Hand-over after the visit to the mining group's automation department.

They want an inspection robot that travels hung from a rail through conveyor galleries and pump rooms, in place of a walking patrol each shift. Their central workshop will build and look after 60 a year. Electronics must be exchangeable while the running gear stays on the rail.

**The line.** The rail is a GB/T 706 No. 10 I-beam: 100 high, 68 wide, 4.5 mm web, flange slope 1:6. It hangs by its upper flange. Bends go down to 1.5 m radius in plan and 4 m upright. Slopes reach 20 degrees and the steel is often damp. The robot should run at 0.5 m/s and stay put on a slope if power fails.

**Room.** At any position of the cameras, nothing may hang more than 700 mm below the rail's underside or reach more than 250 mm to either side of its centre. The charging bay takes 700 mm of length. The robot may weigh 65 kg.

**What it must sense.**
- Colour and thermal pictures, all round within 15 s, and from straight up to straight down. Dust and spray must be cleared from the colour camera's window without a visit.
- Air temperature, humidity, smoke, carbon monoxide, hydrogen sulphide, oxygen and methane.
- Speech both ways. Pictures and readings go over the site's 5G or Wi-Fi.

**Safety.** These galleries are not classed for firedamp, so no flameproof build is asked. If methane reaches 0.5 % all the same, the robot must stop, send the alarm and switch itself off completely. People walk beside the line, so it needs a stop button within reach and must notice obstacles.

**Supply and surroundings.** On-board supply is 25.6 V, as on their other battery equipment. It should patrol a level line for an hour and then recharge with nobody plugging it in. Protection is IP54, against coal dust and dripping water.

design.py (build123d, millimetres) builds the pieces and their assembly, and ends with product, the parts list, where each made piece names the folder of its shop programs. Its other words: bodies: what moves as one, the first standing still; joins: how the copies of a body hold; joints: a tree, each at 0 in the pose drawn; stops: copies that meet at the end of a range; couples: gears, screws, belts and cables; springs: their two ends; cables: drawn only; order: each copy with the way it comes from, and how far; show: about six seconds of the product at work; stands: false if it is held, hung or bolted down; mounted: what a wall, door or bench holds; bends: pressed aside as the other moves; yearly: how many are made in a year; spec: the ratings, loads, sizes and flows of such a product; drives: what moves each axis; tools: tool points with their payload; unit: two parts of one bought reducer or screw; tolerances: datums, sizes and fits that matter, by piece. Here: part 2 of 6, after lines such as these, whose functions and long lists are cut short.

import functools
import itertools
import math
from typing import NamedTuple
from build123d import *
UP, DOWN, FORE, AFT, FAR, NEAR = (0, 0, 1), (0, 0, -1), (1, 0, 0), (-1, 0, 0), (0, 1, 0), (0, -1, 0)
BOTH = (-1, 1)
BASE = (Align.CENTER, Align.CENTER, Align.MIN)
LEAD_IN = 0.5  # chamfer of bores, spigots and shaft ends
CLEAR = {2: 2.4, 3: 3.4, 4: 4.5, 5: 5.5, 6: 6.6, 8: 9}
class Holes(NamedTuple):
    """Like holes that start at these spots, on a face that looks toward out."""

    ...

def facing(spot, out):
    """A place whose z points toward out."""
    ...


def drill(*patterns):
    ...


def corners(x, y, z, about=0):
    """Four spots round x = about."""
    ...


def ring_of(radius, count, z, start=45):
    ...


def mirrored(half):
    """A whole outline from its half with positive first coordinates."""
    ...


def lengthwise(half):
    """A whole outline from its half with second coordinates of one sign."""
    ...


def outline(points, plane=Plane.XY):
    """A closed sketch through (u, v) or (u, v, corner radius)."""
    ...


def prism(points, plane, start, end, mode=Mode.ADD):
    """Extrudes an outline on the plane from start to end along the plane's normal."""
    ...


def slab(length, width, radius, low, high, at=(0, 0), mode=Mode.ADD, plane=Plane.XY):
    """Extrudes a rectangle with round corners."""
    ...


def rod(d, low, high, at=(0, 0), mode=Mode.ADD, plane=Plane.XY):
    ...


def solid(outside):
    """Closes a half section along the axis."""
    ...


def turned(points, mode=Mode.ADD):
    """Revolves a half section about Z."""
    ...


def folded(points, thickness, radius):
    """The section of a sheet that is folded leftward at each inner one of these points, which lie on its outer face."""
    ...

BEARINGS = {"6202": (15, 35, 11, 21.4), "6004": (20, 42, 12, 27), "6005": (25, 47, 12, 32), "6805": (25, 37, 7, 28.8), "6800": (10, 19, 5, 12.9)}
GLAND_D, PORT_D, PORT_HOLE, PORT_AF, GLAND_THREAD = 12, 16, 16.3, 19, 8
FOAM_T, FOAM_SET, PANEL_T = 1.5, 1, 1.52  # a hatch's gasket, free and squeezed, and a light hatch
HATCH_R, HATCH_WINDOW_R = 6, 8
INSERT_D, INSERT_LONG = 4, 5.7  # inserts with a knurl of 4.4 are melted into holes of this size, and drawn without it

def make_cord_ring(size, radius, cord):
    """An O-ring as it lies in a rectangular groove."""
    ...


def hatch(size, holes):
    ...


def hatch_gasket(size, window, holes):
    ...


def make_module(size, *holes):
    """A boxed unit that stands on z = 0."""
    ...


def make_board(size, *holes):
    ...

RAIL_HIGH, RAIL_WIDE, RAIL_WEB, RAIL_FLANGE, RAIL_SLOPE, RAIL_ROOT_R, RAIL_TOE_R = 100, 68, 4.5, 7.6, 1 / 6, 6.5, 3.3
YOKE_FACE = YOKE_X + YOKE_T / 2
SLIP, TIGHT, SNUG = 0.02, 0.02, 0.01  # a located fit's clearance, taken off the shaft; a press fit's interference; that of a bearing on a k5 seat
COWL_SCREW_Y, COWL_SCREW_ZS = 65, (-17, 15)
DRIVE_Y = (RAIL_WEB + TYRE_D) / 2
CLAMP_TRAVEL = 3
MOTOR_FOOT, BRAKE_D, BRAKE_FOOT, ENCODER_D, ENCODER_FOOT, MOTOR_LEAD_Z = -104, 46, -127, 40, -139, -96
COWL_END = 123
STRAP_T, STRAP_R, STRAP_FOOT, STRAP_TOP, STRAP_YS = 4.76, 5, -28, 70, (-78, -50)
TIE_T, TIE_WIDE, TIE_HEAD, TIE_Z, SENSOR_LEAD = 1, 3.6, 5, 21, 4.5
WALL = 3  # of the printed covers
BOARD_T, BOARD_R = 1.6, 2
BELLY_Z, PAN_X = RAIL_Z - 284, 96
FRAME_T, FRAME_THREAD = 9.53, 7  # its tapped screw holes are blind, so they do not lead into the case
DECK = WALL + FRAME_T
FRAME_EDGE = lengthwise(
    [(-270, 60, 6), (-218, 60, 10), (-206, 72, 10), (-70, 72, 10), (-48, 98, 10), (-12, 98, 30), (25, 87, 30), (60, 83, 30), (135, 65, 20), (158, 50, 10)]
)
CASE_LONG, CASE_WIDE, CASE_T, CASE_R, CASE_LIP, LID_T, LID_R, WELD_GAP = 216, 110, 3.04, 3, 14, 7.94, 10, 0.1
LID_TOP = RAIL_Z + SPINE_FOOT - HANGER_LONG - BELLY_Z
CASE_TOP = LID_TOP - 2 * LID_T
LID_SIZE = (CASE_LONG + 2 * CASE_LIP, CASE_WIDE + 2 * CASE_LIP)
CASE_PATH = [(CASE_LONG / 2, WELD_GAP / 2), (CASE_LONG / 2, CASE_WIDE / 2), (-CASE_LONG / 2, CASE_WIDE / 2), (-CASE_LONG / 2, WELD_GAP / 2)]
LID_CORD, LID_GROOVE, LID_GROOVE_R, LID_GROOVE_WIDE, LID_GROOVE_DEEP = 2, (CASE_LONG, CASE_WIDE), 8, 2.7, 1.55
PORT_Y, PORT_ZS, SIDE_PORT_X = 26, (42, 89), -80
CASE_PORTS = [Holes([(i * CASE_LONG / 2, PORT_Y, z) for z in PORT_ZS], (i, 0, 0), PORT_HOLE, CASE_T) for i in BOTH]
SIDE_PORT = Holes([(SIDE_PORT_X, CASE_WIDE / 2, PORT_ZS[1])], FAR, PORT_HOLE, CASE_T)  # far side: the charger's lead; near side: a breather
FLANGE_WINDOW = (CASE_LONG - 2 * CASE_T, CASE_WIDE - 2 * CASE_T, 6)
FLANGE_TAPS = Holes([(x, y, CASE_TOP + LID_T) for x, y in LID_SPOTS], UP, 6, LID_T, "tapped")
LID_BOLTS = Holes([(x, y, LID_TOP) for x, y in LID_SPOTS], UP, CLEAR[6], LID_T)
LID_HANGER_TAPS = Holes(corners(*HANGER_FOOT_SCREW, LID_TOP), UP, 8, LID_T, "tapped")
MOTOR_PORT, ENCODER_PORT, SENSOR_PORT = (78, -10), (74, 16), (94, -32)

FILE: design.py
LID_PORTS = Holes(
    [*((i * x, i * y, LID_TOP) for i in BOTH for x, y in (MOTOR_PORT, ENCODER_PORT)), *((i * SENSOR_PORT[0], SENSOR_PORT[1], LID_TOP) for i in BOTH)], UP, PORT_D, LID_T,
    "tapped",
)

TRAY, TRAY_T, TRAY_POSTS, TRAY_LIFT, BOARD_LIFT = (124, 96), 1.52, (56, 42), 20, 40
TRAY_Z = DECK + TRAY_LIFT
MAIN_BOARD_Z = TRAY_Z + TRAY_T + BOARD_LIFT
DRIVER, DRIVER_X, COMPUTER, ROUTER, ROUTER_X = (32, 66, 24), 40, (42, 86, 28), (84, 60, 28), -205
# The braking resistor lies on heat paste under the tray, and the frame is its heat sink
RESISTOR, RESISTOR_AT, RESISTOR_OHMS = (76, 36, 14), (-3, 30), 4.7
RESISTOR_BOLTS = Holes([(i * 30, -i * 12, RESISTOR[2]) for i in BOTH], UP, CLEAR[4], RESISTOR[2])
MODULE_TAPS = Holes([(0, j * 25, 0) for j in BOTH], DOWN, 3, 6, "tapped")
TRAY_HOLES = Holes(corners(*TRAY_POSTS, TRAY_T), UP, CLEAR[3], TRAY_T)
TRAY_MODULE_HOLES = Holes([(i * DRIVER_X, y, 0) for i in (-1, 0, 1) for _, y, _ in MODULE_TAPS.spots], DOWN, CLEAR[3], TRAY_T)
MAIN_BOARD_HOLES = Holes(corners(*TRAY_POSTS, BOARD_T), UP, 3.2, BOARD_T)
# where the main board's terminals and sockets stand
MAIN_TERMINALS, TERMINAL_PITCH = {"far driver": (-56, 28), "battery": (-56, -4), "isolator": (-56, -PORT_Y), "near driver": (56, 28)}, 5.08
MAIN_SOCKETS = {
    "gas": (-38, -41), "stern sonars": (-23, -41), "dock switch": (-8, -41), "probe": (7, -41), "smoke": (22, -41), "reader": (37, -41), "router": (-21, -31),
    "network": (-3, -31), "computer": (17, -31), "head": (37, -31),
    "charger": (-24, 42.5), "stop": (-36, -31), "near lamp": (55, -29), "nose sonar": (55, -16), "speaker": (55, -3), "far lamp": (55, 9), "resistor": (31, 42.5),
}
ROUTER_EARS = Holes([(0, j * (ROUTER[1] / 2 + 6), 2) for j in BOTH], UP, CLEAR[4], 2)

BOX_X, BOX_LONG, BOX_WIDE, BOX_T, BOX_R, BOX_FRAME_T, BOX_TOP = -166, 218, 120, 2.66, 3, 4.76, -2
PILLAR_LONG, PILLAR_AT = 110, (96, 42)
BOX_FLOOR = WALL - PILLAR_LONG
BOX_FOOT = BOX_FLOOR - BOX_T
BATTERY, BATTERY_X, BATTERY_POST, BATTERY_POST_AT, PAD_T = (166, 84, 78), -170, 80, (45, 48), 3
BATTERY_PLUG, BATTERY_PLUG_IN, BATTERY_PLUG_Z = (18, 16, 8), 8, 29  # behind the box's hatch
FUSE, FUSE_Y = (16, 5, 19), -26  # ISO 8820-3 blade fuse, in the battery's end beside the plug
CRADLE_T, CRADLE_R, CRADLE_LIP, CRADLE_WIDE = 1.9, 2, 18, 108
BOX_PORT_X, BOX_PORT_Y = -72, 24
PROBE_PORT, PROBE_X, PROBE_D, PROBE_TOP, PROBE_FOOT, PROBE_SCREW_Z = (-34, -30), -32, 13, -54, -94, -66
SMOKE_X, SMOKE_D, SMOKE_EAR, SMOKE_FLANGE, SMOKE_COLLAR = 30, 48, 31, 6, (54, -24, -20)
SMOKE_GROOVE = 22
POST, POST_T, POST_R, POST_PLATE_T, POST_TOP_PLATE, POST_TOP_R, POST_SCREW, FOOT_PLATE, FOOT_SCREW = 70, 3, 6, 6.35, (80, 104), 6, (26, 44), 104, 44
SHELL_SCREW_SPOTS = {"tail": [(x, j * y) for x, y in ((-196, 66), (-34, 84)) for j in BOTH], "nose": [(x, j * y) for x, y in ((60, 77), (150, 30)) for j in BOTH]}
PROBE_BOLTS = [(PROBE_X + 3, j * 7) for j in BOTH]
BELLY_SPOTS, CHEEK_SPOTS = [(-30, 54)], [(-3, j * 91) for j in BOTH]


def frame_taps(spots, d, out=DOWN):
    return Holes([(*spot[:2], DECK if out == UP else WALL) for spot in spots], out, d, FRAME_THREAD, "tapped", True)


FRAME_PILLAR_TAPS = frame_taps(corners(*PILLAR_AT, 0, BOX_X), 5)
FRAME_BATTERY_TAPS = frame_taps(corners(*BATTERY_POST_AT, 0, BATTERY_X), 5)
FRAME_POST_TAPS = frame_taps(corners(*POST_SCREW, 0, PAN_X), 5)
FRAME_M4_TAPS = frame_taps([*SHELL_SCREW_SPOTS["tail"], *SHELL_SCREW_SPOTS["nose"], *PROBE_BOLTS, *BELLY_SPOTS, *CHEEK_SPOTS, *((SMOKE_X, j * SMOKE_EAR) for j in BOTH)], 4)
FRAME_TRAY_TAPS = frame_taps(corners(*TRAY_POSTS, 0), 3, UP)
FRAME_ROUTER_TAPS = frame_taps([(ROUTER_X, y) for _, y, _ in ROUTER_EARS.spots], 4, UP)
FRAME_PORTS = Holes([(*spot, WALL) for spot in (*((BOX_PORT_X, j * BOX_PORT_Y) for j in (-1, 0, 1)), PROBE_PORT)], DOWN, GLAND_D, FRAME_T, "tapped")
FRAME_HEAD_PORT = Holes([(PAN_X - 4, 0, WALL)], DOWN, PORT_D, FRAME_T, "tapped")
FRAME_SMOKE_WAY = Holes([(SMOKE_X, 0, WALL)], DOWN, 12, FRAME_T)  # passes the sensor's plug
FRAME_RESISTOR_TAPS = frame_taps([(RESISTOR_AT[0] + x, RESISTOR_AT[1] + y) for x, y, _ in RESISTOR_BOLTS.spots], 4, UP)
FRAME_TAPS = [FRAME_PILLAR_TAPS, FRAME_BATTERY_TAPS, FRAME_POST_TAPS, FRAME_M4_TAPS, FRAME_TRAY_TAPS, FRAME_ROUTER_TAPS, FRAME_RESISTOR_TAPS]


def make_frame_plate():
    with BuildPart() as plate:
        prism(FRAME_EDGE, Plane.XY, WALL, DECK)
        drill(*FRAME_TAPS, FRAME_PORTS, FRAME_HEAD_PORT, FRAME_SMOKE_WAY)
    return plate.part


def make_case_wall():
    with BuildPart() as wall:
        prism(folded(CASE_PATH, CASE_T, CASE_R), Plane.XY, DECK, CASE_TOP)
        drill(*CASE_PORTS, SIDE_PORT)
    return wall.part


def make_case_flange():
    with BuildPart() as flange:
        slab(*LID_SIZE, LID_R, CASE_TOP, CASE_TOP + LID_T)
        for j, mode in ((1, Mode.SUBTRACT), (-1, Mode.ADD)):
            slab(
                *(side + j * LID_GROOVE_WIDE for side in LID_GROOVE), LID_GROOVE_R + j * LID_GROOVE_WIDE / 2, CASE_TOP + LID_T - LID_GROOVE_DEEP, CASE_TOP + LID_T,
                mode=mode,
            )
        slab(*FLANGE_WINDOW, CASE_TOP, CASE_TOP + LID_T, mode=Mode.SUBTRACT)
        drill(FLANGE_TAPS)
    return flange.part


def make_case_lid():
    with BuildPart() as lid:
        slab(*LID_SIZE, LID_R, LID_TOP - LID_T, LID_TOP)
        drill(LID_BOLTS, LID_HANGER_TAPS, LID_PORTS)
    return lid.part


def make_tray():
    with BuildPart() as tray:
        slab(*TRAY, 4, 0, TRAY_T)
        drill(TRAY_HOLES, TRAY_MODULE_HOLES)
    return tray.part


def make_main_board():
    return make_board(TRAY, MAIN_BOARD_HOLES)


def make_router():
    with BuildPart() as router:
        add(make_module(ROUTER))
        slab(20, ROUTER[1] + 24, 3, 0, ROUTER_EARS.depth)
        drill(ROUTER_EARS)
    return router.part


# ---------------------------------------------------------------- black box, about its own middle

GRILLE, GRILLE_T, GRILLE_XS, GRILLE_SCREW, GRILLE_WINDOW, VENT_D, VENT_PITCH = (72, 56), 1.52, (-30, 62), (30, 22), (48, 30), 3, 5
GRILLE_RIM_SCREW = (21, 22)  # these hold each grille to the floor; those at its corners carry the gas board
GAS_BOARD, GAS_LIFT, CELL_D, CELL_HIGH, CELL_X = (162, 54), 20, 20, 16.6, 12
CELL_PAD_T, CELL_MOUTH = 9, 15  # foam that holds the cells in their sockets and leads the air to them
GAS_X = sum(GRILLE_XS) / 2
GAS_SOCKET, TRIP_SOCKET = ((GAS_BOARD[0] / 2 - 4.5, y) for y in (0, -12.5))
HATCH, HATCH_SCREW, HATCH_WINDOW = (112, 100), (46, 40), (76, 64)
HATCH_Z = (BOX_TOP + BOX_FOOT) / 2
BOX_PATH = [(-BOX_WIDE / 2, BOX_TOP), (-BOX_WIDE / 2, BOX_FOOT), (BOX_WIDE / 2, BOX_FOOT), (BOX_WIDE / 2, BOX_TOP)]
BOX_END_EDGE = mirrored([(BOX_WIDE / 2 - BOX_T, BOX_FLOOR, BOX_R + 0.5), (BOX_WIDE / 2 - BOX_T, BOX_TOP)])
BOX_BOLTS = Holes(corners(PILLAR_AT[0], PILLAR_AT[1], BOX_FOOT), DOWN, CLEAR[5], BOX_T)
BOX_GRILLE_HOLES = Holes([spot for x in GRILLE_XS for spot in corners(*GRILLE_SCREW, BOX_FOOT, x)], DOWN, CLEAR[3], BOX_T)
HATCH_BOLTS = Holes([(i * HATCH_SCREW[0], j * HATCH_SCREW[1], BOX_T) for i in BOTH for j in (-1, 0, 1)], UP, CLEAR[4], BOX_T)
BOX_FRAME_TAPS = Holes([(BOX_LONG / 2, y, HATCH_Z + z) for y, z, _ in HATCH_BOLTS.spots], FORE, 4, BOX_FRAME_T, "tapped")
GRILLE_BOLTS, GRILLE_RIM_BOLTS = (Holes(corners(*at, GRILLE_T), UP, CLEAR[3], GRILLE_T) for at in (GRILLE_SCREW, GRILLE_RIM_SCREW))
BOX_GRILLE_TAPS = Holes([spot for x in GRILLE_XS for spot in corners(*GRILLE_RIM_SCREW, BOX_FOOT, x)], DOWN, 3, BOX_T, "tapped")
GAS_BOARD_HOLES = Holes([(x - GAS_X, y, BOARD_T) for x, y, _ in BOX_GRILLE_HOLES.spots], UP, 3.2, BOARD_T)
CELL_XS = [x - GAS_X + i * CELL_X for x in GRILLE_XS for i in BOTH]
# 4-series cells: on a circle of 13.5, two pins 9.5 apart and the third opposite them, so that a cell goes in one way only
CELL_PIN, CELL_PIN_LONG, CELL_PIN_CIRCLE, CELL_PIN_ANGLES = 1.5, 4, 13.5, (45, 135, 270)
CELL_PINS = [pin for angle in CELL_PIN_ANGLES for pin in ring_of(CELL_PIN_CIRCLE / 2, 1, 0, angle)]
RECEPTACLE_D, RECEPTACLE_LONG, RECEPTACLE_RIM, FINGER_SLIT = 2.4, 5, (3, 0.4), 0.3  # sockets with four spring fingers for those pins, soldered into the board
CELL_SOCKETS = Holes([(x + u, v, BOARD_T) for x in CELL_XS for u, v, _ in CELL_PINS], UP, RECEPTACLE_D + 0.1, BOARD_T)
CRADLE_HALF = BATTERY[0] / 2 + CRADLE_T + 0.5
CRADLE_PATH = [(-CRADLE_HALF, CRADLE_LIP), (-CRADLE_HALF, -CRADLE_T), (CRADLE_HALF, -CRADLE_T), (CRADLE_HALF, CRADLE_LIP)]
CRADLE_BOLTS = Holes(corners(*BATTERY_POST_AT, -CRADLE_T), DOWN, CLEAR[5], CRADLE_T)


def perforations(columns, rows):
    return Holes([((i - (columns - 1) / 2) * VENT_PITCH, (j - (rows - 1) / 2) * VENT_PITCH, GRILLE_T) for i in range(columns) for j in range(rows)], UP, VENT_D, GRILLE_T)


def make_box_wrap():
    with BuildPart() as wrap:
        prism(folded(BOX_PATH, BOX_T, BOX_R), Plane.YZ, -BOX_LONG / 2, BOX_LONG / 2)
        for x in GRILLE_XS:
            slab(*GRILLE_WINDOW, 4, BOX_FOOT, BOX_FLOOR, (x, 0), Mode.SUBTRACT)
        drill(BOX_BOLTS, BOX_GRILLE_HOLES, BOX_GRILLE_TAPS)
    return wrap.part


def make_box_end():
    with BuildPart() as end:
        prism(BOX_END_EDGE, Plane.YZ, -BOX_LONG / 2, BOX_T - BOX_LONG / 2)
    return end.part


def make_box_frame():
    with BuildPart() as frame:
        prism(BOX_END_EDGE, Plane.YZ, BOX_LONG / 2 - BOX_FRAME_T, BOX_LONG / 2)
        slab(*HATCH_WINDOW, HATCH_WINDOW_R, 0, BOX_LONG, (0, HATCH_Z), Mode.SUBTRACT, Plane.YZ)
        drill(BOX_FRAME_TAPS)
    return frame.part


def make_box_hatch():
    return hatch(HATCH, HATCH_BOLTS)


def make_hatch_gasket():
    return hatch_gasket(HATCH, HATCH_WINDOW, HATCH_BOLTS)


def make_box_gasket():
    with BuildPart() as gasket:
        slab(BOX_LONG + 2, BOX_WIDE + 2, 1, 0, PAD_T)
        slab(*BATTERY_WAY, 4, 0, PAD_T, mode=Mode.SUBTRACT)
    return gasket.part


def make_gas_grille():
    with BuildPart() as grille:
        slab(*GRILLE, 4, 0, GRILLE_T)
        drill(GRILLE_BOLTS, GRILLE_RIM_BOLTS, perforations(9, 6))
    return grille.part


def make_gas_board():
    return make_board(GAS_BOARD, GAS_BOARD_HOLES, CELL_SOCKETS)


def make_gas_cell():
    with BuildPart() as cell:
        turned(solid([(CELL_D, 0, 0.3), (CELL_D, CELL_HIGH, 0.5)]))
        for x, y, _ in CELL_PINS:
            rod(CELL_PIN + TIGHT, -CELL_PIN_LONG, 0, (x, y))
    return cell.part


def make_cell_socket():
    rim_d, rim_high = RECEPTACLE_RIM
    with BuildPart() as socket:
        turned(solid([(RECEPTACLE_D, -RECEPTACLE_LONG, 0.2), (RECEPTACLE_D, 0), (rim_d, 0), (rim_d, rim_high)]))
        rod(CELL_PIN, -RECEPTACLE_LONG, rim_high, mode=Mode.SUBTRACT)
        rod(CELL_PIN + 0.3, 1 - CELL_PIN_LONG, rim_high, mode=Mode.SUBTRACT)
        for slit in ((FINGER_SLIT, rim_d), (rim_d, FINGER_SLIT)):
            slab(*slit, 0, -RECEPTACLE_LONG, -BOARD_T, mode=Mode.SUBTRACT)
    return socket.part


def make_cell_pad():
    with BuildPart() as pad:
        slab(*(side + 1 for side in GRILLE_WINDOW), 4.5, 0, CELL_PAD_T)
        drill(Holes([(i * CELL_X, 0, CELL_PAD_T) for i in BOTH], UP, CELL_MOUTH, CELL_PAD_T))
    return pad.part


def make_battery_cradle():
    with BuildPart() as cradle:
        prism(folded(CRADLE_PATH, CRADLE_T, CRADLE_R), Plane.XZ, -CRADLE_WIDE / 2, CRADLE_WIDE / 2)
        drill(CRADLE_BOLTS)
    return cradle.part


def make_battery():
    with BuildPart() as battery:
        Box(*BATTERY, align=BASE)
        fillet(battery.edges(), 4)
        for size, y in ((BATTERY_PLUG, 0), (FUSE, FUSE_Y)):
            slab(*size[1:], 2, BATTERY[0] / 2 - BATTERY_PLUG_IN, BATTERY[0] / 2, (y, BATTERY_PLUG_Z), Mode.SUBTRACT, Plane.YZ)
    return battery.part


def make_battery_plug(size):
    with BuildPart() as plug:
        slab(*(side + 2 * TIGHT for side in size[1:]), 2 + TIGHT, 0, size[0], plane=Plane.YZ)
    return plug.part


def make_battery_pad():
    with BuildPart() as pad:
        slab(BATTERY[0] - 16, BATTERY[1] - 8, 6, 0, PAD_T)
    return pad.part


# ---------------------------------------------------------------- sensors and fittings on the body

SONAR_D, SONAR_HEAD, SONAR_PROUD, SONAR_BODY, STERN_SONAR, NOSE_SONAR_Z = 18, 24, 14, 26, (55, 33), 56
BOSS_AT, ISOLATOR_D, ISOLATOR_STEP, ISOLATOR_KNOB, ISOLATOR_HIGH = (-178, 93), 40, 7, 34, 19
ISOLATOR_THREAD, STOP_THREAD, PANEL_BODY = 22, 16, 30
AERIAL_AT, AERIAL_PAD, AERIAL_SEAT, AERIAL_STUD = (-209, 92), 18, (103, 112), 8
AERIAL_STEM, AERIAL_KNUCKLE, AERIAL_HIGH, AERIAL_WIDE, AERIAL_THICK = 14, 42, 198, 24, 9
SPEAKER_D, SPEAKER_OPEN, SPEAKER_DEEP = 50, 44, 16
VOICE_GRILLE, VOICE_SCREW = (70, 78), (29, 33)
VOICE_BOLTS = Holes([(i * VOICE_SCREW[0], j * VOICE_SCREW[1], GRILLE_T) for i in (-1, 0, 1) for j in BOTH], UP, CLEAR[3], GRILLE_T)
PROBE_BACK = PROBE_X - PROBE_D / 2 + 0.5
PROBE_BRACKET_WIDE, PROBE_BRACKET_T = 26, 3.04
PROBE_PATH = [(PROBE_X + 10, 0), (PROBE_BACK - PROBE_BRACKET_T, 0), (PROBE_BACK - PROBE_BRACKET_T, PROBE_SCREW_Z - 6)]
PROBE_BRACKET_HOLES = [
    Holes([(x, y, -PROBE_BRACKET_T) for x, y in PROBE_BOLTS], DOWN, CLEAR[4], PROBE_BRACKET_T),
    Holes([(PROBE_BACK - PROBE_BRACKET_T, 0, PROBE_SCREW_Z)], AFT, CLEAR[3], PROBE_BRACKET_T),
]
PROBE_TAP = Holes([(PROBE_BACK - PROBE_X, 0, PROBE_SCREW_Z)], AFT, 3, 6, "tapped")
SMOKE_BOLTS = Holes([(0, j * SMOKE_EAR, -SMOKE_FLANGE) for j in BOTH], DOWN, CLEAR[4], SMOKE_FLANGE)


def make_speaker_grille():
    with BuildPart() as grille:
        slab(*VOICE_GRILLE, 5, 0, GRILLE_T)
        drill(VOICE_BOLTS, perforations(7, 8))
    return grille.part


def make_speaker():
    with BuildPart() as speaker:
        turned([(SPEAKER_OPEN, 0), (SPEAKER_D, 0), (SPEAKER_D, 2), (39, 8), (25, 8), (25, SPEAKER_DEEP, 1), (0, SPEAKER_DEEP), (0, 4), (14, 6)])
    return speaker.part


def make_sonar():
    with BuildPart() as sonar:
        turned(
            [
                (0, -SONAR_BODY), (SONAR_D, -SONAR_BODY, 1), (SONAR_D, 0), (SONAR_HEAD, 0), (SONAR_HEAD, SONAR_PROUD, 4), (13, SONAR_PROUD), (13, SONAR_PROUD - 1),
                (0, SONAR_PROUD - 1),
            ]
        )
    return sonar.part


def panel_body(d, collar):
    """The fixed part of a panel switch, with a bore for what moves."""
    with BuildPart() as switch:
        turned([(0, -PANEL_BODY), (d - 1, -PANEL_BODY), (d - 1, -10), (d, -10), (d, 0), *collar, (8.1, collar[-1][1]), (8.1, -4), (0, -4)])
    return switch.part


def make_isolator():
    return panel_body(ISOLATOR_THREAD, [(ISOLATOR_D, 0), (ISOLATOR_D, ISOLATOR_STEP, 1), (ISOLATOR_KNOB, ISOLATOR_STEP), (ISOLATOR_KNOB, ISOLATOR_HIGH, 1.5)])


def make_isolator_key():
    with BuildPart() as key:
        rod(8, 0, ISOLATOR_HIGH + 3)
        slab(38, 12, 5, ISOLATOR_HIGH + 1.5, ISOLATOR_HIGH + 3.5, (-13, 0))
    return key.part


def make_stop_button():
    return panel_body(STOP_THREAD, [(20, 0), (20, 5, 1.5)])


def make_stop_mushroom():
    with BuildPart() as head:
        turned(solid([(8, 0), (8, 13), (30, 13), (30, 27, 5)]))
    return head.part


def make_aerial():
    with BuildPart() as aerial:
        turned(solid([(AERIAL_STUD, -15, LEAD_IN), (AERIAL_STUD, 0), (AERIAL_STEM, 0), (AERIAL_STEM, 22), (AERIAL_STEM - 2, 23), (AERIAL_STEM - 2, AERIAL_KNUCKLE)]))
        slab(5, AERIAL_STEM, 0, 28, 37, mode=Mode.SUBTRACT)
        rod(4, -5.5, 5.5, (0, 33), plane=Plane.YZ)
        blade = [
            (AERIAL_KNUCKLE - 1, AERIAL_STEM, AERIAL_THICK + 3), (AERIAL_KNUCKLE + 7, AERIAL_WIDE - 1, AERIAL_THICK + 1), (AERIAL_HIGH - 8, AERIAL_WIDE, AERIAL_THICK),
            (AERIAL_HIGH - 3, AERIAL_WIDE - 3, AERIAL_THICK - 1), (AERIAL_HIGH, AERIAL_WIDE - 10, AERIAL_THICK - 3),
        ]
        loft([outline(mirrored([(wide / 2, -thick / 2, thick / 2.5), (wide / 2, thick / 2, thick / 2.5)]), Plane.XY.offset(z)) for z, wide, thick in blade], ruled=True)
    return aerial.part


def make_smoke_sensor():
    with BuildPart() as sensor:
        turned(solid([(20, -64, 1.5), (20, -52), (30, -52), (SMOKE_D, -39), (SMOKE_D, -SMOKE_FLANGE - 8), (SMOKE_D + 2, -SMOKE_FLANGE - 8), (SMOKE_D + 2, 0)]))
        rod(*SMOKE_COLLAR)
        slab(14, 2 * SMOKE_EAR + 14, 6, -SMOKE_FLANGE, 0)
        turned([(SMOKE_GROOVE + i * LID_GROOVE_WIDE, z) for i, z in ((-1, 0), (-1, -LID_GROOVE_DEEP), (1, -LID_GROOVE_DEEP), (1, 0))], Mode.SUBTRACT)
        rod(FRAME_SMOKE_WAY.d - 0.6, 0, FRAME_T + 1)
        drill(SMOKE_BOLTS, *(Holes([(x, y, -58)], (x, y, 0), 4, 2) for x, y, _ in ring_of(10, 6, 0)))
    return sensor.part


def make_smoke_seal():
    with BuildPart() as seal:
        Torus(SMOKE_GROOVE / 2, LID_CORD / 2)
    return seal.part


def make_probe():
    with BuildPart() as probe:
        turned(solid([(PROBE_D, PROBE_FOOT + 3), (PROBE_D, PROBE_TOP, 3.5)]))
        slab(2, PROBE_D, 0, PROBE_FOOT, PROBE_TOP, (PROBE_BACK - PROBE_X - 1, 0), Mode.SUBTRACT)
        drill(PROBE_TAP)
    return probe.part


def make_probe_light():
    with BuildPart() as light:
        turned(solid([(PROBE_D + 1, PROBE_FOOT, 1), (PROBE_D + 1, PROBE_FOOT + 3)]))
    return light.part


def make_probe_bracket():
    with BuildPart() as bracket:
        prism(folded(PROBE_PATH, PROBE_BRACKET_T, PROBE_BRACKET_T), Plane.XZ, -PROBE_BRACKET_WIDE / 2, PROBE_BRACKET_WIDE / 2)
        drill(*PROBE_BRACKET_HOLES)
    return bracket.part


# ---------------------------------------------------------------- covers

SEAM_X, SEAM_GAP = -12, 0.3
# sections of the body: x, floor's half width, side's half width, height of the side's foot, of its crease, roof's half width, roof's height
TAIL_ROWS = [
    (-222, 103, 107, 4, 66, 99, 108), (-212, 116, 118, 2, 68, 104, 110), (-171, 116, 118, 2, 71, 104, 115), (-95, 116, 118, 2, 76, 104, 121),
    (SEAM_X, 116, 118, 2, 79, 104, 122),
]
STERN_ROWS = [(x, 66, 104, 21, 65, 103, 67) for x in (-276, -205)]
HUMP_ROWS = [(x, 60, 98, 30, 60, 97, high) for x, high in ((-269, 72), (-222.5, 107), (-205, 107))]  # it stands back from the stern's edge, above a ledge
CHEEK_ROWS = [(SEAM_X + SEAM_GAP, 116, 118, 2, 79, 104, 122), (32, 92, 105, 8, 76, 91, 117)]
STERN_RIB, STERN_RIB_XS = [(64, 0), (78, 0), (101, 20)], (-263, -260)
NOSE_R, NOSE_CENTRE = 662, (-50, 550)  # each flank is an arc in plan
NOSE_START, NOSE_END, NOSE_HIGH, NOSE_CREASE, NOSE_LEAN = 15, 240, 118, 77, 14
BILGE_WIDE, BILGE_HIGH, BILGE_R = 17, 13, 16
CHIN_X, CHIN_RISE, BROW, BROW_Z = 170, 32, 6, 75  # the brow stands back from the nose's tip, above a ledge
CHIN_ANGLE = math.degrees(math.atan2(CHIN_RISE, NOSE_END - CHIN_X))
CHIN = Plane(Pos((CHIN_X + NOSE_END) / 2 - 2, 0, CHIN_RISE / 2 - 2 * CHIN_RISE / (NOSE_END - CHIN_X)) * Rot(0, -CHIN_ANGLE, 0))
VISOR_T, VISOR_FOOT, BOND_LINE = 3, -4, 0.1
VISOR_BELLY = lengthwise([(60, 79), (175, 48)])  # it wraps round each bilge, and leaves this much of the floor bare
VISOR_EDGE = [
    (23, NOSE_CREASE, 4), (23, 32, 35), (71, 1), (71, VISOR_FOOT), (CHIN_X - 2, VISOR_FOOT), (CHIN_X - 2, 1), (NOSE_END + 10, CHIN_RISE + 7),
    (NOSE_END + 10, NOSE_HIGH + 10), (135, NOSE_HIGH + 10), (135, NOSE_HIGH - 1), (204, NOSE_HIGH - 5, 5), (207, NOSE_CREASE),
]
LENS_LENGTH, LENS_HIGH, LENS_T, LENS_Z, LENS_TURN = 130, 33, 4, 32.5, 15.8
LAMP_LENGTH, LAMP_HIGH, LAMP_DEEP = 104, 12, 4  # pocket behind each lens
LENS_PLACES = [Pos(NOSE_CENTRE[0], -side * NOSE_CENTRE[1], LENS_Z) * Rot(0, 0, side * (90 - LENS_TURN)) * Pos(NOSE_R, 0, 0) for side in BOTH]

COWL_FACE, COWL_TOP, COWL_FOOT = 135, 74, -118  # from the trolley's centre, the rail's underside
COWL_FLANK, COWL_FRONT, COWL_CORNER = 75, 102, 24  # in plan: where the ends turn in, the face's half length, its corners
COWL_KNEE, COWL_LIP, COWL_FOOT_END, COWL_SHOULDER, COWL_CROWN = -85, 95, 106, 40, 103
COWL_FACET = [(95, -130, -42), (57, -135, -82), (111, -100, -92)]
WHEEL_BAY = [(27, -62, 3), (27, -13, 3), (54, -13, 6), (66, 0, 6), (66, COWL_TOP - 10, 4), (93, COWL_TOP + 5), (93, COWL_TOP + 9)]
COWL_VENT = [(37, -112, 2), (70, -112, 2), (84, -109, 2), (52, -97, 8), (37, -97, 2)]
RAIL_WAY, RAIL_WAY_FOOT = 40, -42
COWL_DRAFT, COWL_POST, COWL_LAND, COWL_SEAT = 1, 18, 10, (33, 80)
COWL_FILLET = WALL / 2  # inside its creases
BRAKE_ROOM = 1.5  # between its lip and the motor's brake, with the clamp right open
SHUT_OFF_DRAFT = 3.5  # of the open foot and the rail's way, where the mould's halves shut on each other
SHUT_OFF_SLOPE = math.tan(math.radians(SHUT_OFF_DRAFT))
RAIL_WAY_EDGE = [(0, RAIL_WAY_FOOT - RAIL_WAY * SHUT_OFF_SLOPE), (-RAIL_WAY, RAIL_WAY_FOOT, 8), (-RAIL_WAY, 2 * RAIL_HIGH), (0, 2 * RAIL_HIGH)]
COWL_SLOPE, COWL_SEAT_AT = math.tan(math.radians(COWL_DRAFT)), (sum(STRAP_YS) / 2, STRAP_FOOT - 2 + COWL_SEAT[1] / 2)
CHARGER, CHARGER_AT = (110, 54, 16), (-82, 42)  # takes the station's field through the tail's far wall
RIB_XS, RIB_DEEP, RIB_T = {-1: (-150, -85), 1: (-150,)}, 9, 2  # near and far
LID_GAP, ROOF_GAP, ROOF_CORD, ROOF_LEDGE, COAMING_FOOT = 1, 3, 4, LID_TOP - 6, LID_TOP - 9  # a cord on a ledge closes the roof round the lid
SEAM_FLANGE, SEAM_FLANGE_T = 8, 2.5  # inside both shells, with a gasket between
SEAM_SEAT = SEAM_X + SEAM_GAP - FOAM_SET
# The tail's roof has a hatch over router, switches and plugs, and its floor two drains
ROOF, ROOF_HATCH, ROOF_WINDOW, ROOF_SCREW, ROOF_RIM_DEEP = Plane(Pos(-173, 0, 116.5) * Rot(0, -6, 0)), (82, 120), (62, 100), (36, 54), 8
ROOF_BOLTS = Holes([(i * ROOF_SCREW[0], j * ROOF_SCREW[1], PANEL_T) for i in BOTH for j in (-1, 0, 1)], UP, CLEAR[3], PANEL_T)
DRAINS = Holes([(-200, j * 77, 0) for j in BOTH], DOWN, 3, WALL)
BATTERY_WAY = (BOX_LONG - 10, BOX_WIDE - 12)
BELLY_WAY = lengthwise([(SEAM_X - 1, 90), (25, 78, 20), (60, 71, 20), (141, 56, 8)])
VOICE_BOSS, VOICE_BOSS_HIGH = 9, 10
# The microphone sits beside the speaker and hears through the same grille, by a duct that drains toward the grille's holes
MIC_D, MIC_HIGH, MIC_SEAT, MIC_BOSS, MIC_REACH, MIC_ANGLE, MIC_PORT, MIC_DUCT = 9.7, 5, 3.5, 15, 33, 35, 8, (7, 2.5)
MIC = Plane(CHIN.location * Rot(0, 0, MIC_ANGLE) * Pos(MIC_REACH, 0, 0))
STERN_SONARS = [facing((STERN_ROWS[0][0], j * STERN_SONAR[0], STERN_SONAR[1]), AFT) for j in BOTH]
COWL_BOLTS = [Holes([(i * COWL_END, -COWL_SCREW_Y, z) for z in COWL_SCREW_ZS], (i, 0, 0), CLEAR[5], COWL_END - YOKE_FACE - COWL_POST) for i in BOTH]


def hull(rows, inset=0):
    """The body's faceted skin through its sections, or what lies so far inside it."""
    with BuildPart() as body:
        loft(
            [
                outline(
                    mirrored([(floor - inset / 2, inset), (side - inset, foot + inset), (side - inset, crease - inset / 3), (roof - inset, high - inset)]),
                    Plane.YZ.offset(x),
                )
                for x, floor, side, foot, crease, roof, high in rows
            ],
            ruled=True,
        )
    return body.part


def moved(rows, first, last):
    """The same sections with the two end ones shifted along x."""
    return [(rows[0][0] + first, *rows[0][1:]), *rows[1:-1], (rows[-1][0] + last, *rows[-1][1:])]


@functools.cache
def nose(inset):
    """The nose, or what lies so far inside it."""
    r, slope = NOSE_R - inset, inset / math.cos(math.radians(CHIN_ANGLE))
    flank = [
        (NOSE_R / 2, inset), (r - BILGE_WIDE + inset / 3, inset, BILGE_R - inset), (r, BILGE_HIGH + inset / 2, BILGE_R - inset), (r, NOSE_CREASE - inset / 6),
        (r - NOSE_LEAN + inset / 4, NOSE_HIGH - inset, 5 - inset), (NOSE_R / 2, NOSE_HIGH - inset),
    ]
    rise = CHIN_RISE / (NOSE_END - CHIN_X)
    with BuildPart() as body:
        prism(
            [
                (NOSE_START + inset, -20), (CHIN_X - (20 + slope) / rise, -20), (NOSE_END - inset, CHIN_RISE + slope - inset * rise), (NOSE_END - inset, BROW_Z - inset),
                (NOSE_END - inset - BROW, BROW_Z - inset), (NOSE_END - inset - BROW, NOSE_HIGH + 10), (NOSE_START + inset, NOSE_HIGH + 10),
            ],
            Plane.XZ, -NOSE_HIGH - 10, NOSE_HIGH + 10,
        )
        for side in BOTH:
            centre = (NOSE_CENTRE[0], -side * NOSE_CENTRE[1], 0)
            revolve(outline(flank, Plane(centre, x_dir=FORE, z_dir=NEAR)), Axis(centre, (0, 0, side)), 90, mode=Mode.INTERSECT)
    return body.part


def flank_pad(length, high, inner, outer):
    """An oblong piece of the nose's flank between two heights above it; the flank's middle is at the origin and looks toward +x."""
    with BuildPart() as pad:
        with BuildSketch(Plane.YZ):
            SlotOverall(length, high)
        extrude(amount=20, both=True)
        rod(2 * (NOSE_R + outer), -high, high, (-NOSE_R, 0), Mode.INTERSECT)
        rod(2 * (NOSE_R + inner), -high, high, (-NOSE_R, 0), Mode.SUBTRACT)
    return pad.part


def shell_bolts(spots):
    return Holes([(x, y, 0) for x, y in spots], DOWN, CLEAR[4], WALL)


def round_lid(gap):
    """Length, width and corner radius of an outline so far from the lid."""
    return LID_SIZE[0] + 2 * gap, LID_SIZE[1] + 2 * gap, LID_R + gap


def coaming(start, end):
    """Opens a shell's roof for the lid, between these two x, with a rim and a ledge for the cord."""
    with BuildPart(mode=Mode.PRIVATE) as rim:
        slab(*round_lid(ROOF_GAP + WALL), COAMING_FOOT, LID_TOP + 0.5)
        slab(end - start, LID_SIZE[0], 0, 0, 2 * LID_TOP, ((start + end) / 2, 0), Mode.INTERSECT)
    add(rim.part)
    slab(*round_lid(LID_GAP), CASE_TOP - 2, LID_TOP + 2, mode=Mode.SUBTRACT)
    slab(*round_lid(ROOF_GAP), ROOF_LEDGE, LID_TOP + 2, mode=Mode.SUBTRACT)


def seam_band(outer, inner, j=1):
    """A band of the section at the seam, between two depths under the skin, from the floor up one side to the lid's rim."""
    _, _, side, _, crease, roof, high = TAIL_ROWS[-1]
    rim = LID_SIZE[1] / 2 + ROOF_GAP + outer
    edge = lambda inset: [(j * (side - inset), outer), (j * (side - inset), crease - inset / 3), (j * (roof - inset), high - inset), (j * rim, high - inset)]
    return [*edge(outer), *reversed(edge(inner))]


def make_seam_gasket():
    with BuildPart() as gasket:
        prism(seam_band(WALL + 0.5, WALL + SEAM_FLANGE), Plane.YZ, -FOAM_T / 2, FOAM_T / 2)
    return gasket.part


def make_roof_cord():
    *size, radius = round_lid(ROOF_GAP / 2)
    return make_cord_ring(size, radius, ROOF_CORD)


def make_roof_hatch():
    return hatch(ROOF_HATCH, ROOF_BOLTS)


def make_roof_gasket():
    return hatch_gasket(ROOF_HATCH, ROOF_WINDOW, ROOF_BOLTS)

def make_tail_shell():
    with BuildPart() as room:
        add(hull(moved(TAIL_ROWS, WALL, 1), WALL))
        add([hull(moved(rows, WALL, 0), WALL) for rows in (STERN_ROWS, HUMP_ROWS)])
        for j in BOTH:
            for x in RIB_XS[j]:
                slab(RIB_T, 2 * RIB_DEEP, 0, DECK + 4, LID_TOP, (x, j * (TAIL_ROWS[-1][2] - WALL)), Mode.SUBTRACT)
            prism(seam_band(1, WALL + SEAM_FLANGE, j), Plane.YZ, SEAM_SEAT - SEAM_FLANGE_T, SEAM_SEAT, Mode.SUBTRACT)
    with BuildPart() as shell:
        add([hull(rows) for rows in (TAIL_ROWS, STERN_ROWS, HUMP_ROWS)])
        for j in BOTH:
            prism([(j * y, z) for y, z in STERN_RIB], Plane.YZ, *STERN_RIB_XS)
        add(room.part, mode=Mode.SUBTRACT)
        for j in BOTH:
            rod(AERIAL_PAD, *AERIAL_SEAT, (AERIAL_AT[0], j * AERIAL_AT[1]))
            rod(AERIAL_STUD + 0.5, *AERIAL_SEAT, (AERIAL_AT[0], j * AERIAL_AT[1]), Mode.SUBTRACT)
        coaming(-CASE_LONG, SEAM_X)
        slab(*ROOF_HATCH, HATCH_R, -ROOF_RIM_DEEP, 0, plane=ROOF)
        slab(*ROOF_WINDOW, HATCH_WINDOW_R, -ROOF_RIM_DEEP, 0, mode=Mode.SUBTRACT, plane=ROOF)
        for x, y, _ in ROOF_BOLTS.spots:
            rod(INSERT_D, 1 - ROOF_RIM_DEEP, 0, (x, y), Mode.SUBTRACT, ROOF)
        slab(*BATTERY_WAY, 4, -1, WALL + 1, (BOX_X, 0), Mode.SUBTRACT)
        drill(
            shell_bolts([*SHELL_SCREW_SPOTS["tail"], *PROBE_BOLTS, *BELLY_SPOTS]),
            *(Holes([(BOSS_AT[0], j * BOSS_AT[1], 0)], DOWN, d + 0.5, WALL) for j, d in zip(BOTH, (ISOLATOR_THREAD, STOP_THREAD))),
            DRAINS,
            Holes([(*PROBE_PORT, 0)], DOWN, 24, WALL),
            Holes([tuple(place.position) for place in STERN_SONARS], AFT, SONAR_D + 0.6, WALL),
        )
    return shell.part


def make_nose_shell():
    with BuildPart() as shell:
        add(hull(CHEEK_ROWS))
        add(nose(0))
        add(hull(moved(CHEEK_ROWS, -1, 0), WALL), mode=Mode.SUBTRACT)
        add(nose(WALL), mode=Mode.SUBTRACT)
        for j in BOTH:
            prism(seam_band(2.5, WALL + SEAM_FLANGE, j), Plane.YZ, SEAM_X + SEAM_GAP, SEAM_X + SEAM_GAP + SEAM_FLANGE_T)
        with Locations(*LENS_PLACES):
            add(flank_pad(LAMP_LENGTH + 2 * WALL, LAMP_HIGH + 2 * WALL, -LAMP_DEEP - 2, -1))
            add(flank_pad(LAMP_LENGTH, LAMP_HIGH, -LAMP_DEEP, 1), mode=Mode.SUBTRACT)
            with Locations((-LAMP_DEEP, 0, 0)):
                Cylinder(3, 8, rotation=(0, 90, 0), mode=Mode.SUBTRACT)  # for the lamp's lead
        for x, y, _ in VOICE_BOLTS.spots:
            rod(VOICE_BOSS, 1, VOICE_BOSS_HIGH, (x, y), plane=CHIN)
            rod(INSERT_D, -1, VOICE_BOSS_HIGH - 2, (x, y), Mode.SUBTRACT, CHIN)
        rod(SPEAKER_D + 4, 1, WALL + 2, plane=CHIN)
        rod(SPEAKER_D + 0.6, WALL + 0.5, WALL + 3, mode=Mode.SUBTRACT, plane=CHIN)
        rod(SPEAKER_OPEN, -1, WALL + 1, mode=Mode.SUBTRACT, plane=CHIN)
        rod(MIC_BOSS, 1, MIC_SEAT + MIC_HIGH, plane=MIC)
        drill(Holes([MIC.from_local_coords((0, 0, MIC_SEAT + MIC_HIGH))], MIC.z_dir, MIC_D + 4 * BOND_LINE, MIC_HIGH, blind=True, sink=MIC_D + 3 * LEAD_IN))
        rod(MIC_PORT, -1, MIC_SEAT + 1, mode=Mode.SUBTRACT, plane=MIC)
        slab(MIC_REACH, MIC_DUCT[0], 0, -1, MIC_DUCT[1], (-MIC_REACH / 2, 0), Mode.SUBTRACT, MIC)
        coaming(SEAM_X + SEAM_GAP, CASE_LONG)
        prism(BELLY_WAY, Plane.XY, -1, WALL + 1, Mode.SUBTRACT)
        drill(shell_bolts(SHELL_SCREW_SPOTS["nose"] + CHEEK_SPOTS), Holes([(NOSE_END, 0, NOSE_SONAR_Z)], FORE, SONAR_D + 0.6, WALL))
    return shell.part


def make_visor():
    with BuildPart() as visor:
        add(nose(-BOND_LINE - VISOR_T))
        add(nose(-BOND_LINE), mode=Mode.SUBTRACT)
        prism(VISOR_EDGE, Plane.XZ, -NOSE_HIGH, NOSE_HIGH, Mode.INTERSECT)
        prism(VISOR_BELLY, Plane.XY, VISOR_FOOT, 0, Mode.SUBTRACT)
        with Locations(*LENS_PLACES):
            add(flank_pad(LENS_LENGTH + 0.8, LENS_HIGH + 0.8, -5, 10), mode=Mode.SUBTRACT)
        rod(SONAR_D + 0.6, NOSE_END - 10, NOSE_END + 10, (0, NOSE_SONAR_Z), Mode.SUBTRACT, Plane.YZ)
    return visor.part


def make_status_lens():
    return flank_pad(LENS_LENGTH, LENS_HIGH, BOND_LINE, BOND_LINE + LENS_T)


def make_status_lamp():
    return flank_pad(LAMP_LENGTH - 2, LAMP_HIGH - 2, BOND_LINE - LAMP_DEEP, BOND_LINE - LAMP_DEEP + 2)


def drafted(points, mode):
    """Extrudes an outline of the cowl's face from the seam outward; it has its sizes at the face, and is larger behind by the draft."""
    seam = outline(points, Plane.XZ.offset(-WALL))
    extrude(offset(seam, (COWL_FACE + WALL) * COWL_SLOPE, kind=Kind.INTERSECTION, mode=Mode.PRIVATE), amount=COWL_FACE + WALL + 1, dir=NEAR, taper=COWL_DRAFT, mode=mode)


def cowl_skin(inset):
    """The near cowl as a solid, or the room inside it, which is open toward the rail and downward."""
    end, face, top, foot = COWL_END - inset, COWL_FACE - inset, COWL_TOP - inset, COWL_FOOT - inset
    lean = (COWL_FACE - COWL_LIP) / (COWL_KNEE - COWL_FOOT)
    knee, heel = Vector(end + 2, COWL_KNEE + 6), Vector(COWL_FOOT_END - inset * 1.7 - 1, foot + 1)
    toe = heel + (heel - knee) / 4
    facet = Plane(COWL_FACET[0], z_dir=(Vector(COWL_FACET[1]) - COWL_FACET[0]).cross(Vector(COWL_FACET[2]) - COWL_FACET[0])).offset(-inset)
    with BuildPart() as skin:
        prism(
            mirrored(
                [(end + (COWL_FLANK + inset) * COWL_SLOPE, inset - SEAM_GAP), (end, -COWL_FLANK, 60 - inset), (COWL_FRONT - inset * 0.7, -face, COWL_CORNER - inset)]
            ),
            Plane.XY, toe.Y, top + 4,
        )
        prism(
            [
                (10, foot - (COWL_LIP + 10) * SHUT_OFF_SLOPE), (-COWL_LIP + inset * (math.hypot(1, lean) + lean), foot), (-face - 5, COWL_KNEE + inset / 2 + 5 / lean),
                (-face - 5, top - 8, 12 - inset), (-face + 25.5, top + 3), (10, top + 3),
            ],
            Plane.YZ, -2 * end, 2 * end, Mode.INTERSECT,
        )
        drafted(mirrored([(toe.X, toe.Y), (knee.X, knee.Y), (knee.X, COWL_SHOULDER - 2 - inset / 2), (COWL_CROWN - 1 - inset / 2, top - 1, 24 - inset)]), Mode.INTERSECT)
        split(bisect_by=facet, keep=Keep.BOTTOM)
        split(bisect_by=Plane((-facet.origin.X, facet.origin.Y, facet.origin.Z), z_dir=(-facet.z_dir.X, facet.z_dir.Y, facet.z_dir.Z)), keep=Keep.BOTTOM)
    return skin.part


def cowl_outside():
    """The skin with a flat seat on each end, for screws and sensor brackets."""
    with BuildPart() as body:
        add(cowl_skin(0))
        for i in BOTH:
            slab(*COWL_SEAT, 0, *sorted((i * COWL_END, i * (COWL_END + WALL))), COWL_SEAT_AT, Mode.SUBTRACT, Plane.YZ)
            # a cable tie passes behind each sensor bracket
            slab(2 * TIE_T + 0.6, COWL_SEAT[0] - 2, 0, TIE_Z - 0.5, TIE_Z + TIE_WIDE + 0.5, (i * COWL_END, COWL_SEAT_AT[0]), Mode.SUBTRACT)
    return body.part


def creases(walls):
    """The edges at which two of these faces meet at an angle."""
    meetings = [(edge, a, b) for a, b in itertools.combinations(walls, 2) for edge in a.edges() if edge in b.edges()]
    return [edge for edge, a, b in meetings if a.normal_at(edge @ 0.5).get_angle(b.normal_at(edge @ 0.5)) > 5]


def make_cowl():
    with BuildPart() as room:
        add(cowl_skin(WALL))
        seam, foot = room.faces().sort_by(Axis.Y)[-1], room.faces().sort_by(Axis.Z)[0]
        fillet(creases([face for face in room.faces() if face not in (seam, foot)]), COWL_FILLET)
        for holes in COWL_BOLTS:
            for x, y, z in holes.spots:
                slab(2 * COWL_LAND, COWL_LAND, 0, *sorted((x, math.copysign(COWL_END - holes.depth, x))), (y - COWL_LAND / 2, z), Mode.SUBTRACT, Plane.YZ)
    with BuildPart() as cowl:
        add(cowl_outside())
        add(room.part, mode=Mode.SUBTRACT)
        drafted(mirrored(WHEEL_BAY), Mode.SUBTRACT)
        for i in BOTH:
            drafted([(i * x, z, radius) for x, z, radius in COWL_VENT], Mode.SUBTRACT)
        prism(RAIL_WAY_EDGE, Plane.YZ, -2 * COWL_END, 2 * COWL_END, Mode.SUBTRACT)
        rod(BRAKE_D + 2 * BRAKE_ROOM, BRAKE_FOOT, MOTOR_FOOT, (0, -DRIVE_Y - CLAMP_TRAVEL), Mode.SUBTRACT)
        drill(*COWL_BOLTS)
    return cowl.part


# ---------------------------------------------------------------- post and pan base; heights count from the tilt axis

TILT_Z = BELLY_Z - 216
PAN, TILT = -6, 12
BASE_FOOT, BASE_LIP, BASE_TOP, BASE_BODY, BASE_R = 76, 108, 118, (98, 76), 8
POST_FOOT, POST_TOP = BASE_TOP + POST_PLATE_T, BELLY_Z + WALL - POST_PLATE_T - TILT_Z
POST_WAY, FOOT_WAY, DRIVER_WAY = 40, 50, 7
POST_PLATE_RAW = 7.94  # both plates are faced parallel and to length after welding
HAND_HATCH, HAND_WINDOW, HAND_SCREW, HAND_Z = (56, 76), (46, 52), (20, 32), (POST_FOOT + POST_TOP) / 2  # in the far side, for the head's plug
HAND_BOLTS = Holes(corners(*HAND_SCREW, PANEL_T), UP, CLEAR[3], PANEL_T)
POST_HATCH_TAPS = Holes([(x, POST / 2, HAND_Z + z) for x, z, _ in HAND_BOLTS.spots], FAR, 3, POST_T, "tapped")
POST_BOLTS = Holes(corners(*POST_SCREW, POST_TOP), DOWN, CLEAR[5], POST_PLATE_T)
FOOT_BOLTS = Holes(corners(FOOT_SCREW, FOOT_SCREW, POST_FOOT), UP, CLEAR[6], POST_PLATE_T)
FOOT_DRIVER_WAYS = FOOT_BOLTS._replace(spots=corners(*POST_SCREW, POST_FOOT), d=DRIVER_WAY)
BASE_BOLTS = Holes(corners(FOOT_SCREW, FOOT_SCREW, BASE_LIP), DOWN, CLEAR[6], BASE_TOP - BASE_LIP)

# worm sets of both axes: the wheel's axis is z, the worm lies along y on its +x side
MODULE, TEETH, WORM_PITCH_D, PRESSURE_ANGLE, BACKLASH = 1, 48, 14, 20, 0.08
WORM_LEAD = math.pi * MODULE
LEAD_ANGLE = math.degrees(math.atan(MODULE / WORM_PITCH_D))
GEAR_PITCH_D = MODULE * TEETH
CENTRES = (GEAR_PITCH_D + WORM_PITCH_D) / 2
GEAR_FACE, GEAR_BORE, GEAR_HUB, GEAR_LIP, GEAR_END = 10, 25, 36, 28.6, 23
GEAR_OUTSIDE = [
    (GEAR_PITCH_D + 2 * MODULE, -GEAR_FACE / 2), (GEAR_PITCH_D + 2 * MODULE, GEAR_FACE / 2), (GEAR_HUB, GEAR_FACE / 2), (GEAR_HUB, GEAR_END - 1.5, LEAD_IN),
    (GEAR_LIP, GEAR_END - 1.5), (GEAR_LIP, GEAR_END),
]
GEAR_INSIDE = [(GEAR_BORE, -GEAR_FACE / 2, LEAD_IN), (GEAR_BORE, GEAR_END, 0.3)]
MAGNET_D, MAGNET_LONG = 4, 5
# On the tilt axis the magnet holds its sensor on over the last degrees before the lower stop, so homing always runs downward
MAGNET_SEAT = Holes(ring_of(19.5, 1, -GEAR_FACE / 2, 50), DOWN, MAGNET_D + 0.1, 3, blind=True)
WORM_JOURNAL, WORM_SEAT, WORM_BEARING_WIDE, _ = BEARINGS["6800"]
WORM_FAR, WORM_NEAR, WORM_THREAD, WORM_RELIEF, WORM_SHOULDER, WORM_NECK = -25, 26, 10, 15, 12.6, 11.2
WORM_TIP_D, WORM_ROOT_D = WORM_PITCH_D + 2 * MODULE, WORM_PITCH_D - 2.5 * MODULE
WORM_BEVEL = (WORM_TIP_D - WORM_NECK) / 2  # at 45 degrees, so that the thread's ends run out blunt
MESH_SLIDE = 11  # along the wheel's teeth, until the worm is free of them
WORM_TURNS = math.ceil(WORM_THREAD / WORM_LEAD)  # of the groove, each way from the middle
GROOVE_FOOT = WORM_LEAD / 2 - 2.5 * MODULE * math.tan(math.radians(PRESSURE_ANGLE))
WORM_OUTSIDE = [
    (WORM_JOURNAL + SNUG, WORM_FAR, LEAD_IN), (WORM_JOURNAL + SNUG, WORM_FAR + WORM_BEARING_WIDE), (WORM_SHOULDER, WORM_FAR + WORM_BEARING_WIDE),
    (WORM_SHOULDER, -WORM_RELIEF), (WORM_NECK, -WORM_RELIEF), (WORM_NECK, -WORM_THREAD), (WORM_TIP_D, WORM_BEVEL - WORM_THREAD),
    (WORM_TIP_D, WORM_THREAD - WORM_BEVEL), (WORM_NECK, WORM_THREAD), (WORM_NECK, WORM_RELIEF), (WORM_SHOULDER, WORM_RELIEF),
    (WORM_SHOULDER, WORM_NEAR - WORM_BEARING_WIDE), (WORM_JOURNAL + SNUG, WORM_NEAR - WORM_BEARING_WIDE), (WORM_JOURNAL + SNUG, WORM_NEAR, LEAD_IN),
]
STEPPER, STEPPER_LONG, STEPPER_SCREW, STEPPER_PILOT, STEPPER_PILOT_HIGH, STEPPER_SHAFT, STEPPER_SHAFT_LONG, STEPPER_FLAT = 42.3, 38, 15.5, 22, 2, 5, 24, 2  # NEMA 17
STEPPER_Y, STEPPER_CORNER = WORM_NEAR + STEPPER_PILOT_HIGH, 4.5
WORM_SOCKET = Holes([(0, 0, WORM_NEAR)], UP, STEPPER_SHAFT, STEPPER_SHAFT_LONG, "reamed", True)
WORM_SET_TAP = Holes([(-WORM_SHOULDER / 2, 0, 17.3)], AFT, 3, WORM_SHOULDER / 2 - 1.5, "tapped")
BRACKET_HALF, BRACKET_PLATE, BRACKET_BAR, BRACKET_FRONT, BRACKET_BACK, BRACKET_END, BRACKET_WINDOW = 21.5, 4, 11.5, -12, 10, -28, (-20, 20)
BRACKET_NECK = STEPPER_Y - BRACKET_PLATE
BRACKET_FLAT = BRACKET_HALF - STEPPER_CORNER
BRACKET_FLANGE = mirrored([(BRACKET_FLAT, -BRACKET_HALF), (BRACKET_HALF, -BRACKET_FLAT), (BRACKET_HALF, BRACKET_FLAT), (BRACKET_FLAT, BRACKET_HALF)])
BRACKET_EDGE = [
    (BRACKET_FRONT, BRACKET_END), (BRACKET_HALF, BRACKET_END), (BRACKET_HALF, STEPPER_Y), (-BRACKET_HALF, STEPPER_Y), (-BRACKET_HALF, BRACKET_NECK),
    (BRACKET_FRONT, BRACKET_NECK, 3.5),
    (BRACKET_FRONT, BRACKET_WINDOW[1]), (BRACKET_BACK, BRACKET_WINDOW[1], 4), (BRACKET_BACK, BRACKET_WINDOW[0], 4), (BRACKET_FRONT, BRACKET_WINDOW[0]),
]
WORM_SHIM = (15, WORM_SEAT - 0.1, 0.3)  # its thickness is chosen to take up the worm's end play
WORM_FLOOR = WORM_FAR - WORM_SHIM[2]
BRACKET_SEAT = Holes([(0, STEPPER_Y, 0)], FAR, WORM_SEAT, STEPPER_Y - WORM_FLOOR, "reamed", True)
BRACKET_PILOT = Holes([(0, STEPPER_Y, 0)], FAR, STEPPER_PILOT + 0.1, STEPPER_PILOT_HIGH + 0.3, "reamed", True)
BRACKET_RELIEF = Holes([(0, WORM_FLOOR, 0)], FAR, WORM_SHIM[0], WORM_FLOOR - BRACKET_END)
BRACKET_BOLTS = Holes([(x, BRACKET_NECK, z) for x, z, _ in corners(STEPPER_SCREW, STEPPER_SCREW, 0)], NEAR, CLEAR[3], BRACKET_PLATE)
BRACKET_SIDE_TAPS = Holes([(14.5, y, BRACKET_BAR) for y in (-16, 5)], UP, 4, 10, "tapped", True)
BRACKET_DOWELS = Holes([(16, y, BRACKET_BAR) for y in (-7, 15)], UP, 4, 10.5, "reamed", True)
FORK_YS, HOME_Y, SMALL_TAP_X = (0, 8), -14, 16
BRACKET_SMALL_TAPS = Holes([(SMALL_TAP_X, y, -BRACKET_BAR) for y in (HOME_Y, *FORK_YS)], DOWN, 3, 6, "tapped", True)
HOME_SENSOR = (37, 8, 5)
STEPPER_TAPS = Holes(corners(STEPPER_SCREW, STEPPER_SCREW, 0), UP, 3, 4.5, "tapped")

PAN_GEAR_Z = TILT_GEAR_X = 31
PAN_BORE, PAN_SEAT, PAN_BEARING_WIDE, _ = BEARINGS["6005"]
SPACER_D, SPACER_LONG, PAN_SEAL = 31, 11, (55, 68, 8)
PAN_BEARING_ZS = [PAN_GEAR_Z + GEAR_END + k * (PAN_BEARING_WIDE + SPACER_LONG) for k in (0, 1)]
BASE_ROOF = PAN_BEARING_ZS[1] + PAN_BEARING_WIDE + SPACER_LONG
SPINDLE_HEAD, SPINDLE_FOOT, SPINDLE_THREAD, SPINDLE_TOP, SPINDLE_WAY, SPINDLE_PITCH = 30, 23.5, 114, 130, 11, 1.5
SPINDLE_NUT_D, SPINDLE_NUT_HIGH = 40, 10.5  # GUK 25
# The slip ring sits 11 above the spindle's foot, so that its lead leaves along the axis; a finger of the fork stands loosely in its rotor's slot
SLIP_RING_D, SLIP_RING_FOOT, SLIP_RING_LONG, ROTOR_D, ROTOR_FOOT, ROTOR_COLLAR = 12.5, 34.5, 24, 5, 29, (11, 5)
